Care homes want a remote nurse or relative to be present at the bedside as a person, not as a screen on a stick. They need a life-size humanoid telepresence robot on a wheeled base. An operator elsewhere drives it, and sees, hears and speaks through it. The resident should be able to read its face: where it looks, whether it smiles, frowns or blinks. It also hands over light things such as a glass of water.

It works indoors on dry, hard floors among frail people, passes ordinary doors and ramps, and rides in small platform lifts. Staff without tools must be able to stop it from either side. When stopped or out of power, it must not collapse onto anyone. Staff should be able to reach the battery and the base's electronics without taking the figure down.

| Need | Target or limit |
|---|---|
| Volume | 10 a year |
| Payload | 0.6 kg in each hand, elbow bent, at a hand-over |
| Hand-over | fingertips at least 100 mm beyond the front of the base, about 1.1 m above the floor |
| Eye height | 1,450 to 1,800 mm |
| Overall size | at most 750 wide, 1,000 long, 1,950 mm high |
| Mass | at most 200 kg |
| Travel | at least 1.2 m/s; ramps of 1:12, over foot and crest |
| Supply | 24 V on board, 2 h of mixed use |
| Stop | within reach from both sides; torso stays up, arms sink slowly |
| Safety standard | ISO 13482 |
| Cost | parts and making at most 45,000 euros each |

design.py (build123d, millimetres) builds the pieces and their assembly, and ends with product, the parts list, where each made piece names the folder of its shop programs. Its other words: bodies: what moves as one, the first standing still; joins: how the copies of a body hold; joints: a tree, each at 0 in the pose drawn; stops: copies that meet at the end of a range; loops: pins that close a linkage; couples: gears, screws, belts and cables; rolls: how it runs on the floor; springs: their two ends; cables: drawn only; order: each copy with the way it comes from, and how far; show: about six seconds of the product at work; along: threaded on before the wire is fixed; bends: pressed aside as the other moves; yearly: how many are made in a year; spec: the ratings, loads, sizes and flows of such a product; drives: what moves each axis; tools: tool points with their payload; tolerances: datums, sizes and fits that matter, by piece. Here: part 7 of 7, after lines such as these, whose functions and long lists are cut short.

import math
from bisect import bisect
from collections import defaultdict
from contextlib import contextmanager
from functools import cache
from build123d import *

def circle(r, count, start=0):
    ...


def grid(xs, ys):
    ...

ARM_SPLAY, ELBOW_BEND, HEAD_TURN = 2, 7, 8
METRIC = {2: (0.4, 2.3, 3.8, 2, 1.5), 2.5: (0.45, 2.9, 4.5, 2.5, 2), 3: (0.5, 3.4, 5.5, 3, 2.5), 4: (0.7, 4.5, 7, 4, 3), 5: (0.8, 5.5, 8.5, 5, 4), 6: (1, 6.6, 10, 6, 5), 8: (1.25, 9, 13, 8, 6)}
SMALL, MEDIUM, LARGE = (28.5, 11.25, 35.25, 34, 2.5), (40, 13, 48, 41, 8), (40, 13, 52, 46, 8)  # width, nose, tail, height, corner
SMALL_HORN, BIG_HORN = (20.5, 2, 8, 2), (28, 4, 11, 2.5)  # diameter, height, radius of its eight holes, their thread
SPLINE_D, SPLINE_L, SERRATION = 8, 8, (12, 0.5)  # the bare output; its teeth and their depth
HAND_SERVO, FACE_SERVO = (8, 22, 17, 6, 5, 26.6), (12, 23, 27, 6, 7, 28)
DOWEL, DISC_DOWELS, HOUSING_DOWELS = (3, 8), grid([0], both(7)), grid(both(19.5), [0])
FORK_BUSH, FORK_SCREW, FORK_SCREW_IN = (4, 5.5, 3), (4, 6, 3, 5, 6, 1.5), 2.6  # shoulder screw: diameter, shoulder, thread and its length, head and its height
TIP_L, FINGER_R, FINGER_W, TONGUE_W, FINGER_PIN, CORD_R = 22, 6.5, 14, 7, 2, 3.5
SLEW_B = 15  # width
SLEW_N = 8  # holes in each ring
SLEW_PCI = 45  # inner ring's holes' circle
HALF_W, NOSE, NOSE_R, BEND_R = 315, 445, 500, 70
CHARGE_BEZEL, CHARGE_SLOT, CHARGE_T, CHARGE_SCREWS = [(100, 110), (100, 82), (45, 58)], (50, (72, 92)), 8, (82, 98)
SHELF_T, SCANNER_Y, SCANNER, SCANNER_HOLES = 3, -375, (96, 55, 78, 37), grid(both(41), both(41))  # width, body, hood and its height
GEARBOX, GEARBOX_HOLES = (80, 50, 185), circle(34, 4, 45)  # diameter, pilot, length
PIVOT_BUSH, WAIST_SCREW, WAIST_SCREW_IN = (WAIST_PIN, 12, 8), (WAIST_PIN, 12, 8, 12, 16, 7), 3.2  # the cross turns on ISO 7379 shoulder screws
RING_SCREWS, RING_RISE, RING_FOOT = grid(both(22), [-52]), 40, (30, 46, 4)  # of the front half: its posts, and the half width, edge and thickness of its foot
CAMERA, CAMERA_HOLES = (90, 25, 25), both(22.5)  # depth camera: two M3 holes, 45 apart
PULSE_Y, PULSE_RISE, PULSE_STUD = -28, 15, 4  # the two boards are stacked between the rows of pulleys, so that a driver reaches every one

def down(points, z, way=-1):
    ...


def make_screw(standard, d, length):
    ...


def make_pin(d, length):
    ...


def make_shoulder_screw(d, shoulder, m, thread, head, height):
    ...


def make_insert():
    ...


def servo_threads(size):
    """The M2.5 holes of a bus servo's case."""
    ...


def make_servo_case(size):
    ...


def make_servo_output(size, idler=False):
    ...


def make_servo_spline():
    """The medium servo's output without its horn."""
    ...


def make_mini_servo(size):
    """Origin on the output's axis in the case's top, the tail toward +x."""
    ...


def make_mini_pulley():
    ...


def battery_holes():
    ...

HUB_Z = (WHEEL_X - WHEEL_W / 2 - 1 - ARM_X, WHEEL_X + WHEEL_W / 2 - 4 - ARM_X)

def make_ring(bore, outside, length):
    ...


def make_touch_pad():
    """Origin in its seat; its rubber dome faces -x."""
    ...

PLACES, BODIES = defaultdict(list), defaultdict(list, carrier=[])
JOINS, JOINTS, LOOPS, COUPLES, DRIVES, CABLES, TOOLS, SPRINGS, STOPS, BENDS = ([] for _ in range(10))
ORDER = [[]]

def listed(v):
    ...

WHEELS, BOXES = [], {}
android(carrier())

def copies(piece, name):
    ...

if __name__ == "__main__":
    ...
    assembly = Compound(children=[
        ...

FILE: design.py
        *copies(make_shoulder_screw(*FORK_SCREW), "Shoulder screw 4x6"),  # Shoulder screw 4x6
        *copies(make_shoulder_screw(*WAIST_SCREW), "Shoulder screw 10x12"),  # Shoulder screw 10x12
        *copies(make_servo_case(MEDIUM), "Roll servo case"),  # Roll servo case
        *copies(make_servo_spline(), "Roll servo spline"),  # Roll servo spline
        *copies(make_servo_case(MEDIUM), "Elbow servo case"),  # Elbow servo case
        *copies(make_servo_output(MEDIUM, idler=True), "Elbow servo horns"),  # Elbow servo horns
        *copies(make_mini_servo(HAND_SERVO), "Hand servo case"),  # Hand servo case
        *copies(make_mini_pulley(), "Hand servo pulley"),  # Hand servo pulley
        *copies(make_pin(2, 14), "Knurled pin 2x14"),  # Knurled pin 2x14
        *copies(make_touch_pad(), "Touch pad"),  # Touch pad
        *copies(make_screw("ISO7380", 2.5, 6), "Button screw M2.5x6"),  # Button screw M2.5x6
        *copies(make_screw("ISO7380", 2.5, 8), "Button screw M2.5x8"),  # Button screw M2.5x8
        *copies(make_screw("ISO7380", 2.5, 10), "Button screw M2.5x10"),  # Button screw M2.5x10
        *copies(make_screw("ISO7380", 3, 10), "Button screw M3x10"),  # Button screw M3x10
        *copies(make_screw("ISO7380", 3, 12), "Button screw M3x12"),  # Button screw M3x12
        *copies(make_screw("ISO7380", 3, 6), "Button screw M3x6"),  # Button screw M3x6
        *copies(make_screw("ISO7380", 4, 10), "Button screw M4x10"),  # Button screw M4x10
        *copies(make_screw("ISO7380", 4, 35), "Button screw M4x35"),  # Button screw M4x35
        *copies(make_screw("ISO7380", 5, 12), "Button screw M5x12"),  # Button screw M5x12
        *copies(make_insert(), "Insert M3"),  # Insert M3
        *copies(make_screw("ISO7045", 2, 4), "Pan screw M2x4"),  # Pan screw M2x4
        *copies(make_pin(4, 22), "Pin 4x22"),  # Pin 4x22
        *copies(make_pin(*DOWEL), "Pin 3x8"),  # Pin 3x8
        *copies(make_pin(FINGER_PIN, 32), "Pin 2x32"),  # Pin 2x32
        *copies(make_ring(3.2, 9, 0.8), "Wide washer M3"),  # Wide washer M3
        *copies(make_pin(8, 45), "Pin 8x45"),  # Pin 8x45
        *copies(make_screw("ISO4762", 2.5, 6), "Screw M2.5x6"),  # Screw M2.5x6
        *copies(make_screw("ISO4762", 2.5, 8), "Screw M2.5x8"),  # Screw M2.5x8
        *copies(make_screw("ISO4762", 2, 5), "Screw M2x5"),  # Screw M2x5
        *copies(make_screw("ISO4762", 2, 4), "Screw M2x4"),  # Screw M2x4
        *copies(make_screw("ISO4762", 3, 10), "Screw M3x10"),  # Screw M3x10
        *copies(make_screw("ISO4762", 3, 12), "Screw M3x12"),  # Screw M3x12
        *copies(make_screw("ISO4762", 3, 16), "Screw M3x16"),  # Screw M3x16
        *copies(make_screw("ISO4762", 3, 8), "Screw M3x8"),  # Screw M3x8
        *copies(make_screw("ISO4762", 4, 12), "Screw M4x12"),  # Screw M4x12
        *copies(make_screw("ISO4762", 4, 14), "Screw M4x14"),  # Screw M4x14
        *copies(make_screw("ISO4762", 4, 16), "Screw M4x16"),  # Screw M4x16
        *copies(make_screw("ISO4762", 4, 20), "Screw M4x20"),  # Screw M4x20
        *copies(make_screw("ISO4762", 4, 25), "Screw M4x25"),  # Screw M4x25
        *copies(make_screw("ISO4762", 4, 30), "Screw M4x30"),  # Screw M4x30
        *copies(make_screw("ISO4762", 4, 6), "Screw M4x6"),  # Screw M4x6
        *copies(make_screw("ISO4762", 4, 8), "Screw M4x8"),  # Screw M4x8
        *copies(make_screw("ISO4762", 5, 16), "Screw M5x16"),  # Screw M5x16
        *copies(make_screw("ISO4762", 6, 16), "Screw M6x16"),  # Screw M6x16
        *copies(make_screw("ISO4762", 6, 30), "Screw M6x30"),  # Screw M6x30
        *copies(make_screw("ISO4762", 6, 25), "Screw M6x25"),  # Screw M6x25
        *copies(make_screw("ISO4762", 8, 12), "Screw M8x12"),  # Screw M8x12
        *copies(make_screw("ISO4762", 8, 16), "Screw M8x16"),  # Screw M8x16
        *copies(make_screw("ISO4762", 8, 20), "Screw M8x20"),  # Screw M8x20
        *copies(make_screw("ISO4762", 8, 8), "Screw M8x8"),  # Screw M8x8
        *copies(make_screw("ISO10642", 2, 4), "Sunk screw M2x4"),  # Sunk screw M2x4
        *copies(make_screw("ISO10642", 3, 12), "Sunk screw M3x12"),  # Sunk screw M3x12
        *copies(make_screw("ISO10642", 4, 12), "Sunk screw M4x12"),  # Sunk screw M4x12
        *copies(make_screw("ISO10642", 5, 16), "Sunk screw M5x16"),  # Sunk screw M5x16
        *copies(make_screw("ISO10642", 6, 20), "Sunk screw M6x20"),  # Sunk screw M6x20
        *copies(make_screw("TAPPING", 2.2, 6.5), "Tapping screw 2.2x6.5"),  # Tapping screw 2.2x6.5
        *copies(make_screw("TAPPING", 2.2, 9.5), "Tapping screw 2.2x9.5"),  # Tapping screw 2.2x9.5
    ])


def made(folder, material, finish, **more):
    return {"folder": folder, "material": material, "finish": finish, **more}


def bought(name, material, finish, grams, tapped_holes=None, **more):
    return {"bought": name, "material": material, "finish": finish, "grams": grams, **({"threads": tapped_holes} if tapped_holes else {}), **more}


def threads(holes, d, depth):
    return [{"male": False, "d": d, "pitch": METRIC[d][0], "from": listed(at), "to": listed(at + way * depth)} for at, way in holes]


def standoff_threads(m, length, stud=None):
    return [{**threads(down([(0, 0)], 0), m, stud or m + 0.5)[0], "male": True}, *threads(down([(0, 0)], length), m, 2 * m + 1)]


def shoulder_thread(screw):
    _, shoulder, m, length = screw[:4]
    return [{**threads(down([(0, 0)], -shoulder), m, length)[0], "male": True}]


def horn_threads(size, idler=False):
    _, height, radius, d = SMALL_HORN if size == SMALL else BIG_HORN
    return threads(down(circle(radius, 8), height) + down(circle(radius, 8), -size[3] - height, 1) * idler, d, height - 0.1)


product = {
    "name": "Telepresence android on a wheeled carrier",
    "yearly": 10,
    "pieces": {
        "Floor": made("floor", "mild steel S235", "#26282b paint"),
        "Web": made("web", "mild steel S235", "#26282b paint"),
        "Swing stud": made("swing_stud", "mild steel S235", "#26282b paint"),
        "Castor pad": made("castor_pad", "mild steel S235", "#26282b paint"),
        "Bulkhead": made("bulkhead", "mild steel S235", "#26282b paint"),
        "Drawer": made("drawer", "aluminium 6061-T6", "aluminium"),
        "Swing arm": made("swing_arm", "mild steel S235", "#26282b paint"),
        "Scanner shelf": made("scanner_shelf", "mild steel S235", "#26282b paint"),
        "Scanner screen": made("scanner_screen", "mild steel S235", "#26282b paint"),
        "Wheel spring": made("wheel_spring", "spring steel", "zinc steel"),
        "Spring seat": made("spring_seat", "aluminium 6061-T6", "aluminium"),
        "Deck": made("deck", "mild steel S235", "#4a4b4e paint"),
        "Cover post": made("cover_post", "mild steel S235", "#4a4b4e paint"),
        "Battery gate": made("battery_gate", "mild steel S235", "#26282b paint"),
        "Front cover": made("front_cover", "aluminium 5052-H32", "#4a4b4e paint"),
        "Front band": made("front_band", "aluminium 5052-H32", "#4a4b4e paint"),
        "Front lens": made("front_lens", "resin", "white plastic"),
        "Charge bezel": made("charge_bezel", "aluminium 5052-H32", "aluminium"),
        "Rear cover": made("rear_cover", "aluminium 5052-H32", "#4a4b4e paint"),
        "Rear lens": made("rear_lens", "resin", "white plastic"),
        "Display bezel": made("display_bezel", "PA12", "#d9dde0 paint"),
        "Mounting plate": made("mounting_plate", "aluminium 6061-T6", "#3b3c40 paint"),
        "Tray": made("tray", "aluminium 6061-T6", "#3b3c40 paint"),
        "Mast foot": made("mast_foot", "aluminium 6061-T6", "#3b3c40 paint"),
        "Stop mast": made("stop_mast", "aluminium 6061-T6", "#3b3c40 paint"),
        "Mast cap": made("mast_cap", "PA12", "yellow plastic"),
        "Fuse board": made("fuse_board", "FR4", "green"),
        "Column foot": made("column_foot", "mild steel S235", "#26282b paint"),
        "Column": made("column", "mild steel S235", "#26282b paint"),
        "Column flange": made("column_flange", "mild steel S235", "#26282b paint"),
        "Servo plate": made("servo_plate", "aluminium 5052-H32", "aluminium"),
        "Drive pinion": made("drive_pinion", "alloy steel 42CrMo4", "blackened steel"),
        "Pitch pinion": made("pitch_pinion", "alloy steel 42CrMo4", "blackened steel"),
        "Pinion housing": made("pinion_housing", "aluminium 6061-T6", "aluminium"),
        "Waist gear": made("waist_gear", "alloy steel 42CrMo4", "blackened steel"),
        "Waist bridge": made("waist_bridge", "aluminium 6061-T6", "aluminium"),
        "Waist table": made("waist_table", "mild steel S235", "#26282b paint"),
        "Lower lug": made("lower_lug", "mild steel S235", "#26282b paint"),
        "Waist cross": made("waist_cross", "phosphor bronze", "bronze"),
        "Hip former": made("hip_former", "PETG", "grey plastic"),
        "Skirt": made("skirt", "fabric", "#1b8ea3 fabric"),
        "Waistband": made("waistband", "fabric", "#1b8ea3 fabric"),
        "Torso base": made("torso_base", "mild steel S235", "#26282b paint"),
        "Upper lug": made("upper_lug", "mild steel S235", "#26282b paint"),
        "Side plate": made("side_plate", "aluminium 6061-T6", "aluminium"),
        "Pitch housing": made("pitch_housing", "aluminium 6061-T6", "aluminium"),
        "Pitch spacer": made("pitch_spacer", "aluminium 6061-T6", "aluminium"),
        "Pitch sleeve": made("pitch_sleeve", "aluminium 6061-T6", "aluminium"),
        "Pitch shaft": made("pitch_shaft", "stainless steel 303", "steel"),
        "Pitch gear": made("pitch_gear", "alloy steel 42CrMo4", "blackened steel"),
        "Shoulder beam": made("shoulder_beam", "aluminium 6061-T6", "aluminium"),
        "Neck frame": made("neck_frame", "aluminium 6061-T6", "aluminium"),
        "Horn disc": made("horn_disc", "aluminium 6061-T6", "aluminium"),
        "Twist housing": made("twist_housing", "aluminium 6061-T6", "aluminium"),
        "Twist spacer": made("twist_spacer", "aluminium 6061-T6", "aluminium"),
        "Twist sleeve": made("twist_sleeve", "aluminium 6061-T6", "aluminium"),
        "Twist spindle": made("twist_spindle", "aluminium 6061-T6", "aluminium"),
        "Gimbal spine": made("gimbal_spine", "aluminium 6061-T6", "aluminium"),
        "Gimbal crank": made("gimbal_crank", "aluminium 5052-H32", "aluminium"),
        "Gimbal cross": made("gimbal_cross", "phosphor bronze", "bronze"),
        "Waist ring": made("waist_ring", "PA12", "#d9dde0 paint"),
        "Waist ring mate": made("waist_ring_mate", "PA12", "#d9dde0 paint"),
        "Waist guard": made("waist_guard", "PA12", "#34373d plastic"),
        "Waist guard mate": made("waist_guard_mate", "PA12", "#34373d plastic"),
        "Chest panel": made("chest_panel", "aluminium 5052-H32", "aluminium"),
        "Fan panel": made("fan_panel", "aluminium 5052-H32", "aluminium"),
        "Fan duct": made("fan_duct", "PA12", "white plastic"),
        "Chest bracket": made("chest_bracket", "PA12", "#26282e plastic"),
        "Skull": made("skull", "PA12", "white plastic"),
        "Gimbal fork": made("gimbal_fork", "aluminium 5052-H32", "aluminium"),
        "Teeth": made("teeth", "resin", "white plastic"),
        "Upper lid": made("upper_lid", "resin", "#c49c86 paint"),
        "Lower lid": made("lower_lid", "resin", "#c49c86 paint"),
        "Eye cradle": made("eye_cradle", "PA12", "white plastic"),
        "Eyeball": made("eyeball", "resin", "white plastic"),
        "Lower deck": made("lower_deck", "aluminium 5052-H32", "aluminium"),
        "Upper deck": made("upper_deck", "aluminium 5052-H32", "aluminium"),
        "Lower comb": made("lower_comb", "PA12", "white plastic"),
        "Middle comb": made("middle_comb", "PA12", "white plastic"),
        "Front comb": made("front_comb", "PA12", "white plastic"),
        "Pulse board": made("pulse_board", "FR4", "green"),
        "Jaw": made("jaw", "PA12", "white plastic"),
        "Front shell": made("front_shell", "PETG", "#b4b9b8 plastic"),
        "Belly pad": made("belly_pad", "acetal (POM)", "black plastic"),
        "Bib": made("bib", "fabric", "#37434f fabric"),
        "Back shell": made("back_shell", "PETG", "clear"),
        "Shell clip": made("shell_clip", "acetal (POM)", "white plastic"),
        "Left strap": made("left_strap", "fabric", "#37434f fabric"),
        "Right strap": made("right_strap", "fabric", "#37434f fabric"),
        "Shoulder yoke": made("shoulder_yoke", "aluminium 6061-T6", "aluminium"),
        "Upper arm frame": made("upper_arm_frame", "aluminium 6061-T6", "aluminium"),
        "Roll pinion": made("roll_pinion", "alloy steel 42CrMo4", "blackened steel"),
        "Roll bridge": made("roll_bridge", "aluminium 6061-T6", "aluminium"),
        "Elbow carrier": made("elbow_carrier", "aluminium 6061-T6", "aluminium"),
        "Elbow knuckle": made("elbow_knuckle", "PA12", "#cfd3d4 paint"),
        "Forearm frame": made("forearm_frame", "aluminium 6061-T6", "aluminium"),
        "Left palm": made("left_palm", "PA12", "#cfd3d4 paint"),
        "Finger root": made("finger_root", "PA12", "#34373d plastic"),
        "Long phalanx": made("long_phalanx", "PA12", "#34373d plastic"),
        "Middle phalanx": made("middle_phalanx", "PA12", "#34373d plastic"),
        "Fingertip": made("fingertip", "PA12", "#34373d plastic"),
        "Short phalanx": made("short_phalanx", "PA12", "#34373d plastic"),
        "Thumb root": made("thumb_root", "PA12", "#34373d plastic"),
        "Hand back": made("hand_back", "PA12", "#cfd3d4 paint"),
        "Roll gear": made("roll_gear", "alloy steel 42CrMo4", "blackened steel"),
        "Shoulder cap": made("shoulder_cap", "PA12", "#34373d plastic"),
        "Upper arm shell": made("upper_arm_shell", "PA12", "#cfd3d4 paint"),
        "Forearm front": made("forearm_front", "PA12", "#cfd3d4 paint"),
        "Shoulder cap mate": made("shoulder_cap_mate", "PA12", "#34373d plastic"),
        "Upper arm mate": made("upper_arm_mate", "PA12", "#cfd3d4 paint"),
        "Forearm back": made("forearm_back", "PA12", "#cfd3d4 paint"),
        "Right palm": made("right_palm", "PA12", "#cfd3d4 paint"),
        "Neck skin": made("neck_skin", "silicone", "#d2ac94 rubber"),
        "Face skin": made("face_skin", "silicone", "#d2ac94 rubber"),
        "Skin anchor": made("skin_anchor", "fabric", "white fabric"),
        "Skull cover": made("skull_cover", "PA12", "#26282e plastic"),
        "Camera mount": made("camera_mount", "PA12", "#26282e plastic"),
        "Visor": made("visor", "aluminium 5052-H32", "aluminium"),
        "Castor plate": bought("swivel castor, top plate 77 x 67, 75 x 25 polyurethane, 75 kg", "zinc steel", "zinc steel", 153),
        "Castor fork": bought("swivel castor, top plate 77 x 67, 75 x 25 polyurethane, 75 kg", "zinc steel", "zinc steel", 194),
        "Castor wheel": bought("swivel castor, top plate 77 x 67, 75 x 25 polyurethane, 75 kg", "rubber", "grey", 87),
        "Swing bush": bought("sintered bronze bush 20 x 25 x 25, oiled", "sintered bronze", "bronze", 30),
        "Gear motor": bought("brushless gear motor 24 V 250 W, planetary gearbox 20:1, 12 N m, with encoder and spring-applied brake", "steel", "black paint", 4200, threads(down(GEARBOX_HOLES, 0), 6, 12)),
        "Gear motor shaft": bought("brushless gear motor 24 V 250 W, planetary gearbox 20:1, 12 N m, with encoder and spring-applied brake", "steel", "steel", 270, threads(down([(0, 0)], HUB_Z[1] - 1), 8, 19)),
        "Drive wheel": bought("polyurethane drive wheel 200 x 50, keyed bore 20, cast iron centre", "cast iron", "#303030 rubber", 3500),
        "Heavy washer M8": bought("shaft end washer 8.4 x 26 x 4, hardened", "steel", "zinc steel", 15),
        "Carrier computer": bought("vehicle computer 24 V 40 W with CAN, network and light outputs", "aluminium", "black paint", 1300),
        "Wheel driver": bought("two-channel brushless driver 24 V 2 x 25 A with safe torque off and safe brake control, on two stop inputs", "aluminium", "black paint", 550),
        "Safety controller": bought("two-channel safety controller 24 V 5 W with paired safe outputs, contactor monitoring and inputs for a scanner and sonars", "aluminium", "yellow plastic", 280),
        "Contactor": bought("DC contactor 24 V 80 A with mirror contacts", "aluminium", "black plastic", 300),
        "Charging contact": bought("charging contact block 24 V 40 A, two sprung pads", "aluminium", "black plastic", 220),
        "Fuse block": bought("covered fuse block 32 V 150 A with a return bar, and fuses of 60, 50, 20, 5 and 5 A", "pa6", "black plastic", 330),
        "Small grommet": bought("open rubber grommet for a 12 mm hole", "rubber", "black rubber", 0.8),
        "Laser scanner": bought("safety laser scanner 24 V 4 W, 5 m field", "aluminium", "black plastic", 670, threads(down(SCANNER_HOLES, 0), 4, 8)),
        "Large grommet": bought("open rubber grommet for a 50 mm hole", "rubber", "black rubber", 5),
        "Battery": bought("lithium iron phosphate battery 24 V 40 Ah with protection circuit, thermistor, 125 A fuse, remote switch input and a charge port, fused at 50 A, that is dead outward", "aluminium", "blue plastic", 10500, threads(battery_holes(), 6, 14)),
        "Front light strip": bought("self-adhesive LED strip 24 V 2 W, 10 wide, front length", "pc", "white plastic", 4),
        "Sonar": bought("ultrasonic range sensor 24 V 0.5 W, 0.03 to 1.2 m, slot horn, with switching and bus outputs", "abs", "black plastic", 10),
        "Stop button body": bought("emergency stop button 22 mm, 32 mm head, twist release, 2 NC", "pa6", "black plastic", 12, [{"male": True, "d": 22, "pitch": 1.5, "from": [0, 0, -13], "to": [0, 0, -0.5]}]),
        "Stop button head": bought("emergency stop button 22 mm, 32 mm head, twist release, 2 NC", "pa6", "#c0281e plastic", 10),
        "Stop button nut": bought("emergency stop button 22 mm, 32 mm head, twist release, 2 NC", "pa6", "grey plastic", 4, [{"male": False, "d": 22, "pitch": 1.5, "from": [0, 0, 0], "to": [0, 0, 6]}]),
        "Stop button contacts": bought("emergency stop button 22 mm, 32 mm head, twist release, 2 NC", "pa6", "grey plastic", 28),
        "Rear light strip": bought("self-adhesive LED strip 24 V 2 W, 10 wide, rear length", "pc", "white plastic", 4),
        "Main switch body": bought("latching push button 22 mm, 1 NO, 24 V 2 A", "pa6", "black plastic", 12, [{"male": True, "d": 22, "pitch": 1.5, "from": [0, 0, -13], "to": [0, 0, -0.5]}]),
        "Main switch head": bought("latching push button 22 mm, 1 NO, 24 V 2 A", "pa6", "grey plastic", 3),
        "Main switch nut": bought("latching push button 22 mm, 1 NO, 24 V 2 A", "pa6", "grey plastic", 4, [{"male": False, "d": 22, "pitch": 1.5, "from": [0, 0, 0], "to": [0, 0, 6]}]),
        "Main switch contacts": bought("latching push button 22 mm, 1 NO, 24 V 2 A", "pa6", "grey plastic", 20),
        "Display": bought("status display 3.5 inch 5 V 1 W", "glass", "#55595c plastic", 45),
        "12 V converter": bought("DC converter 24 V to 12 V 70 A, two outputs fused at 40 A, with enable input", "aluminium", "#2b2c30 paint", 1150),
        "6 V converter": bought("DC converter 24 V to 6 V 30 A, fused, with enable input", "aluminium", "#2b2c30 paint", 450),
        "Servo contactor": bought("three-pole changeover DC contactor, 24 V coil, 50 A a pole, with mirror contacts", "aluminium", "black plastic", 520),
        "Router": bought("wireless router 24 V 6 W with one aerial and a socket for a second", "aluminium", "#2b2c30 plastic", 330),
        "Aerial": bought("stub aerial 72 high on a 30 mm ferrite magnet", "ferrite magnet", "black plastic", 35),
        "19 V converter": bought("DC converter 24 V to 19 V 5 A, fused", "aluminium", "#77797d paint", 240),
        "Board spacer": bought("nylon spacer 3.2 x 6 x 7", "pa6", "white plastic", 0.2),
        "Column grommet": bought("open rubber grommet for a 12 mm hole in a 4 mm wall", "rubber", "black rubber", 0.9),
        "Waist bearing outer ring": bought("bolted crossed roller bearing 35 x 95 x 15, static 22.3 kN", "bearing steel", "ground steel", 371),
        "Waist bearing inner ring": bought("bolted crossed roller bearing 35 x 95 x 15, static 22.3 kN", "bearing steel", "ground steel", 249, threads(down(circle(SLEW_PCI / 2, SLEW_N), SLEW_B), 4, SLEW_B)),
        "Servo spacer": bought("aluminium spacer 4.3 x 8 x 13", "aluminium", "aluminium", 1.3),
        "Large servo case": bought("bus servo 40 x 65 x 46, 12 V, 225:1, 8.4 N m, 5.2 A, 12-bit encoder", "pa6, glass-filled", "black plastic", 137, threads(servo_threads(LARGE), 2.5, 6)),
        "Large servo horn": bought("bus servo 40 x 65 x 46, 12 V, 225:1, 8.4 N m, 5.2 A, 12-bit encoder", "steel", "steel", 18, horn_threads(LARGE)),
        "Ring standoff": bought("hexagon standoff M4 x 40, male and female", "brass", "brass", 13, standoff_threads(4, RING_RISE)),
        "Waist actuator tube": bought("in-line servo actuator 12 V 3 A, 600 N, 30 mm/s, stroke 40, self-locking lead screw that holds 2000 N, force feedback, ball ends", "aluminium", "black paint", 330),
        "Waist actuator rod": bought("in-line servo actuator 12 V 3 A, 600 N, 30 mm/s, stroke 40, self-locking lead screw that holds 2000 N, force feedback, ball ends", "steel", "steel", 70),
        "Waist actuator ball": bought("in-line servo actuator 12 V 3 A, 600 N, 30 mm/s, stroke 40, self-locking lead screw that holds 2000 N, force feedback, ball ends", "steel", "steel", 13),
        "Waist grommet": bought("open rubber grommet for a 32 mm hole", "rubber", "black rubber", 3),
        "Waist liner": bought("flanged nylon cable bush 28 x 30 x 25", "pa6", "white plastic", 3),
        "Bearing 6806 outer ring": bought("ball bearing 6806 ZZ, 30 x 42 x 7", "bearing steel", "ground steel", 15),
        "Bearing 6806 inner ring": bought("ball bearing 6806 ZZ, 30 x 42 x 7", "bearing steel", "ground steel", 10),
        "Cable bush": bought("nylon cable bush for an 11 mm hole", "pa6", "white plastic", 0.3),
        "Small servo case": bought("bus servo 29 x 47 x 34, 12 V, 350:1, 4.1 N m, 2.3 A, 12-bit encoder", "pa6, glass-filled", "black plastic", 74, threads(servo_threads(SMALL), 2.5, 6)),
        "Small servo horn": bought("bus servo 29 x 47 x 34, 12 V, 350:1, 4.1 N m, 2.3 A, 12-bit encoder", "steel", "steel", 8, horn_threads(SMALL)),
        "Bearing 6704 outer ring": bought("ball bearing 6704 ZZ, 20 x 27 x 4", "bearing steel", "ground steel", 3.5),
        "Bearing 6704 inner ring": bought("ball bearing 6704 ZZ, 20 x 27 x 4", "bearing steel", "ground steel", 2.5),
        "Speaker frame": bought("full-range loudspeaker 52 x 52 x 32, 8 ohm, 5 W", "zinc steel", "zinc steel", 67),
        "Speaker magnet": bought("full-range loudspeaker 52 x 52 x 32, 8 ohm, 5 W", "hard ferrite", "black ferrite", 37),
        "Speaker cone": bought("full-range loudspeaker 52 x 52 x 32, 8 ohm, 5 W", "paper", "black paper", 1.4, flexible=True),
        "Speaker terminals": bought("full-range loudspeaker 52 x 52 x 32, 8 ohm, 5 W", "tinned brass on fibre board", "tin", 0.4),
        "Computer": bought("compact computer 19 V 90 W with servo bus adapter, inertial sensor and microphones", "aluminium", "#55585c paint", 900),
        "Fan frame": bought("axial fan 50 x 50 x 10, 12 V, 18 m3/h", "pbt, glass-filled", "black plastic", 13.9),
        "Fan rotor": bought("axial fan 50 x 50 x 10, 12 V, 18 m3/h", "pbt, glass-filled, on a steel ring magnet", "dark grey plastic", 9.6),
        "Fan leads": bought("axial fan 50 x 50 x 10, 12 V, 18 m3/h", "copper wire in pvc", "red and black plastic", 0.17),
        "Wide-angle camera": bought("wide-angle camera in a 14 mm barrel, 5 V 1 W", "aluminium", "black plastic", 9),
        "Eye camera": bought("eye camera in an 11 mm barrel, 5 V 0.5 W, its lead with a 4-pole plug of 4.4 x 2", "pc", "#4a3428 plastic", 1.5),
        "Camera hub": bought("miniature USB 3 hub, one USB-C port and two 4-pole ports, 5 V 1.5 A from its uplink", "abs", "black plastic", 9),
        "Eye bush": bought("brass bush 2 x 3 x 5, reamed bore", "brass", "brass", 0.17),
        "Axle sleeve": bought("brass bush 2 x 3 x 2.5, bore reamed 1.98", "brass", "brass", 0.08),
        "Knurled pin 2x22": bought("knurled hinge pin for plastics, 2 x 22", "stainless steel 303", "steel", 0.55),
        "Face servo case": bought("miniature servo 23 x 12 x 27, 6 V, 0.3 N m, 0.6 A, with cord pulley", "aluminium", "#c8642a paint", 19),
        "Face servo pulley": bought("miniature servo 23 x 12 x 27, 6 V, 0.3 N m, 0.6 A, with cord pulley", "pom", "white plastic", 1),
        "Deck standoff": bought("hexagon standoff M3 x 40, male and female", "brass", "brass", 7.2, standoff_threads(3, 40)),
        "Board standoff": bought("hexagon standoff M2 x 15, male and female", "brass", "brass", 1.3, standoff_threads(2, PULSE_RISE, PULSE_STUD)),
        "Long pushrod": bought("pushrod M2.5 with two steel ball links, 109 between centres", "stainless steel 304", "steel", 5.1),
        "Long pushrod ball": bought("pushrod M2.5 with two steel ball links, 109 between centres", "steel", "steel", 0.7),
        "Short pushrod": bought("pushrod M2.5 with two steel ball links, 62 between centres", "stainless steel 304", "steel", 3.3),
        "Short pushrod ball": bought("pushrod M2.5 with two steel ball links, 62 between centres", "steel", "steel", 0.7),
        "Ball spacer": bought("steel spacer 2.6 x 4 x 2", "steel", "steel", 0.1),
        "Knurled pin 4x10": bought("knurled hinge pin for plastics, 4 x 10", "stainless steel 303", "steel", 0.99),
        "Rivet nut": bought("flat-head rivet nut M3 for plastics sheet to 2.5 mm, 5 mm hole", "aluminium", "aluminium", 0.3, threads(down([(0, 0)], -3.5), 3, 4.5), set=True),
        "Depth camera body": bought("depth camera 90 x 25 x 25, 5 V 3.5 W, USB-C socket", "aluminium", "aluminium", 66, threads(down(grid(CAMERA_HOLES, [0]), 0, 1), 3, 5)),
        "Depth camera glass": bought("depth camera 90 x 25 x 25, 5 V 3.5 W, USB-C socket", "glass", "black plastic", 6),
        "Axle bush": bought("flanged plain bush 8 x 10 x 10, flange 15, plastic", "pom", "grey plastic", 0.6),
        "Bush 4x3": bought("wrapped plain bush 4 x 5.5 x 3, PTFE-lined", "steel", "bronze", 0.25),
        "Bush 10x5": bought("wrapped plain bush 10 x 12 x 5, PTFE-lined", "steel", "bronze", 1.3),
        "Bush 10x8": bought("wrapped plain bush 10 x 12 x 8, PTFE-lined", "steel", "bronze", 2),
        "Shoulder screw 4x6": bought("low-head shoulder screw 4 x 6, M3", "steel", "steel", 1.1, shoulder_thread(FORK_SCREW)),
        "Shoulder screw 10x12": bought("shoulder screw 10 x 12, M8, to ISO 7379", "steel", "blackened steel", 22, shoulder_thread(WAIST_SCREW)),
        "Roll servo case": bought("bus servo 40 x 61 x 41, 12 V, 200:1, 6 N m, 4.1 A, 12-bit encoder, bare spline", "pa6, glass-filled", "black plastic", 116, threads(servo_threads(MEDIUM), 2.5, 6)),
        "Roll servo spline": bought("bus servo 40 x 61 x 41, 12 V, 200:1, 6 N m, 4.1 A, 12-bit encoder, bare spline", "steel", "steel", 14, threads(down([(0, 0)], SPLINE_L), 3, SPLINE_L - 1)),
        "Elbow servo case": bought("bus servo 40 x 61 x 41, 12 V, 200:1, 6 N m, 4.1 A, 12-bit encoder, horn and idler", "pa6, glass-filled", "black plastic", 113, threads(servo_threads(MEDIUM), 2.5, 6)),
        "Elbow servo horns": bought("bus servo 40 x 61 x 41, 12 V, 200:1, 6 N m, 4.1 A, 12-bit encoder, horn and idler", "steel", "steel", 22, horn_threads(MEDIUM, idler=True)),
        "Hand servo case": bought("miniature servo 22 x 8 x 17, 6 V, 0.38 N m, 0.6 A, 300 degrees, with cord pulley", "aluminium", "black plastic", 8),
        "Hand servo pulley": bought("miniature servo 22 x 8 x 17, 6 V, 0.38 N m, 0.6 A, 300 degrees, with cord pulley", "pom", "white plastic", 1),
        "Knurled pin 2x14": bought("knurled hinge pin for plastics, 2 x 14", "stainless steel 303", "steel", 0.35),
        "Touch pad": bought("fingertip force sensor with rubber dome, 9 x 11", "rubber", "black rubber", 0.4),
        "Button screw M2.5x6": {"bought": "ISO7380 M2.5x6", "finish": "blackened steel"},
        "Button screw M2.5x8": {"bought": "ISO7380 M2.5x8", "finish": "blackened steel"},
        "Button screw M2.5x10": {"bought": "ISO7380 M2.5x10", "finish": "blackened steel"},
        "Button screw M3x10": {"bought": "ISO7380 M3x10", "finish": "blackened steel"},
        "Button screw M3x12": {"bought": "ISO7380 M3x12", "finish": "blackened steel"},
        "Button screw M3x6": {"bought": "ISO7380 M3x6", "finish": "blackened steel"},
        "Button screw M4x10": {"bought": "ISO7380 M4x10", "finish": "blackened steel"},
        "Button screw M4x35": {"bought": "ISO7380 M4x35", "finish": "blackened steel"},
        "Button screw M5x12": {"bought": "ISO7380 M5x12", "finish": "blackened steel"},
        "Insert M3": {"bought": "INSERT M3x4"},
        "Pan screw M2x4": {"bought": "ISO7045 M2x4"},
        "Pin 4x22": {"bought": "ISO2338 4x22"},
        "Pin 3x8": {"bought": "ISO2338 3x8"},
        "Pin 2x32": bought("ground needle pin 2 x 32, rounded ends", "bearing steel", "steel", 0.79),
        "Wide washer M3": bought("wide washer 3.2 x 9 x 0.8", "steel", "zinc steel", 0.35),
        "Pin 8x45": {"bought": "ISO2338 8x45"},
        "Screw M2.5x6": {"bought": "ISO4762 M2.5x6"},
        "Screw M2.5x8": {"bought": "ISO4762 M2.5x8"},
        "Screw M2x5": {"bought": "ISO4762 M2x5"},
        "Screw M2x4": {"bought": "ISO4762 M2x4"},
        "Screw M3x10": {"bought": "ISO4762 M3x10"},
        "Screw M3x12": {"bought": "ISO4762 M3x12"},
        "Screw M3x16": {"bought": "ISO4762 M3x16"},
        "Screw M3x8": {"bought": "ISO4762 M3x8"},
        "Screw M4x12": {"bought": "ISO4762 M4x12"},
        "Screw M4x14": {"bought": "ISO4762 M4x14"},
        "Screw M4x16": {"bought": "ISO4762 M4x16"},
        "Screw M4x20": {"bought": "ISO4762 M4x20"},
        "Screw M4x25": {"bought": "ISO4762 M4x25"},
        "Screw M4x30": {"bought": "ISO4762 M4x30"},
        "Screw M4x6": {"bought": "ISO4762 M4x6"},
        "Screw M4x8": {"bought": "ISO4762 M4x8"},
        "Screw M5x16": {"bought": "ISO4762 M5x16"},
        "Screw M6x16": {"bought": "ISO4762 M6x16"},
        "Screw M6x30": {"bought": "ISO4762 M6x30"},
        "Screw M6x25": {"bought": "ISO4762 M6x25"},
        "Screw M8x12": {"bought": "ISO4762 M8x12"},
        "Screw M8x16": {"bought": "ISO4762 M8x16"},
        "Screw M8x20": {"bought": "ISO4762 M8x20"},
        "Screw M8x8": {"bought": "ISO4762 M8x8"},
        "Sunk screw M2x4": {"bought": "ISO10642 M2x4", "finish": "blackened steel"},
        "Sunk screw M3x12": {"bought": "ISO10642 M3x12", "finish": "blackened steel"},
        "Sunk screw M4x12": {"bought": "ISO10642 M4x12", "finish": "blackened steel"},
        "Sunk screw M5x16": {"bought": "ISO10642 M5x16", "finish": "blackened steel"},
        "Sunk screw M6x20": {"bought": "ISO10642 M6x20", "finish": "blackened steel"},
        "Tapping screw 2.2x6.5": {"bought": "TAPPING 2.2x6.5"},
        "Tapping screw 2.2x9.5": {"bought": "TAPPING 2.2x9.5"},
    },
    "bodies": dict(BODIES),
    "joins": JOINS,
    "joints": JOINTS,
    "loops": LOOPS,
    "couples": COUPLES,
    "drives": DRIVES,
    "tools": TOOLS,
    "order": ORDER[0],

    "springs": SPRINGS,
    "stops": STOPS,
    "bends": BENDS,
    # Each dowelled pair is set on mandrels and reamed through as one, the loose piece's holes are then opened to their slip size, and the two stay a marked set
    "tolerances": {"together": [["Pitch housing", "Side plate"], ["Shoulder yoke", "Pitch shaft"], ["Roll gear", "Shoulder yoke"]]},
    "rolls": {"along": [0, -1, 0], "wheels": WHEELS},
    # Supply rails, each with its fuse, its cores and its peak current. Battery, 24 V 40 Ah, turned on by the main switch in the tail: 125 A, two leads of 25 mm2, 102 A > fuse block:
    #   60 A, 6 mm2, 50 A > contactor > wheel driver > two motors with their brakes and encoders, one lead of 4 mm2 each
    #   5 A, 0.75 mm2, 1 A > safety controller > scanner, eight sonars, both loops of stop buttons, coils and mirror contacts of both contactors, both stop inputs of the wheel driver, enable inputs of the 12 V and 6 V converters
    #   5 A, 0.75 mm2, 3 A > carrier computer > display, four lights, CAN to the wheel driver and the safety controller, network to the router
    #   50 A, 6 mm2, 36 A > 12 V converter, 70 A > twice 40 A, 6 mm2 > servo contactor > the chest's two fuse boards; drivers and encoders are in the servos
    #     left board, 33.8 A > 15 A and 1 mm2 each: shoulder trunk (pitch, roll, twist) 11.6 A; forearm trunk (elbow, twist, wrist) 11 A; waist trunk (two actuators, yaw) 11.2 A
    #     right board, 31.8 A > the same for its arm; neck trunk (yaw, pitch, roll, jaw) 9.2 A
    #   20 A, 2.5 mm2, 12 A > the deck's fuse board > 15 A and 1 mm2 each: router, and
    #     6 V converter, 30 A, 6 mm2, 26.4 A > servo contactor > the fuse board in the back > 15 A and 1 mm2 to each pulse board: a hand's (8 servos, 5 touch pads) 4.8 A; the head's (16 and 12 servos) 9.6 and 7.2 A.
    #       Each servo's thin lead has a resettable fuse of its own on that board
    #     19 V converter, 5 A, 1 mm2 > android's computer > speaker, fans, the chest's two cameras, the head's hub with its three, and the servo bus to the torso's three fuse boards
    # The charging pads, 40 A on 6 mm2, are fused at 50 A, and are dead unless a dock speaks to the battery.
    # A stop drops both contactors at once. The second channel is the converters' enables and the wheel driver's stop inputs, which take the torque off both motors and the current off both spring brakes,
    # even if the contactor has welded; no computer takes part. The servo contactor, at rest, shorts the servos' rails,
    # so that their motors brake the arms, which sink no faster than they work; the waist locks itself. The scanner guards the way ahead and the sonars the floor at both ends; reversing and turning are held to 0.3 m/s.
    # Each lead is drawn as its sheath, up to its keyed plug; its cores, and the ties that hold it, are not
    "cables": CABLES,
    "show": [
        {"move": {"roll": 400, "neck yaw": HEAD_TURN}, "seconds": 1.2},
        {"move": {"waist yaw": -15, "waist pitch": 5, "right shoulder pitch": 35, "right shoulder roll": 12, "right elbow": 60, "right thumb swing": 70, "right thumb knuckle": -68, "neck pitch": -10, "eye tilt": 10}, "seconds": 1.3},
        {"move": {**{f"right {finger} knuckle": 40 for finger in ("index", "middle", "ring", "little")}, "right index middle joint": 32, "right thumb knuckle": -48, "right wrist flexion": 10}, "seconds": 0.7},
        {"move": {"waist yaw": 12, "waist pitch": 0, "waist roll": 3, "right shoulder pitch": 55, "right elbow": 35, "right arm twist": 15, "right forearm twist": 10, "right wrist deviation": 8, "neck pitch": 0, "neck roll": 6,
                  "eye tilt": 0, "left shoulder pitch": 30, "left shoulder roll": 30, "left elbow": 105, "left forearm twist": -70, "jaw": 10}, "seconds": 1.5},
        {"move": {"left arm twist": -30, "left wrist flexion": -12, "left wrist deviation": 12, "neck yaw": -25, "left eye pan": 12, "right eye pan": 12, "jaw": 0, "left thumb swing": 55, "left index knuckle": 42}, "seconds": 0.7},
        {"move": {"left arm twist": 10, "left wrist deviation": -12, "left upper lid": 30, "right upper lid": 30, "left smile": 60, "right smile": 60,
                  "left thumb swing": 103, "left thumb knuckle": 8, "left index knuckle": 82, "left index middle joint": 9}, "seconds": 0.6},
    ],
    "spec": {"grams": 161000, "volts": 24, "size": [2 * HALF_W + 46, 2 * NOSE + CHARGE_T + 10.5, 1767]},
}
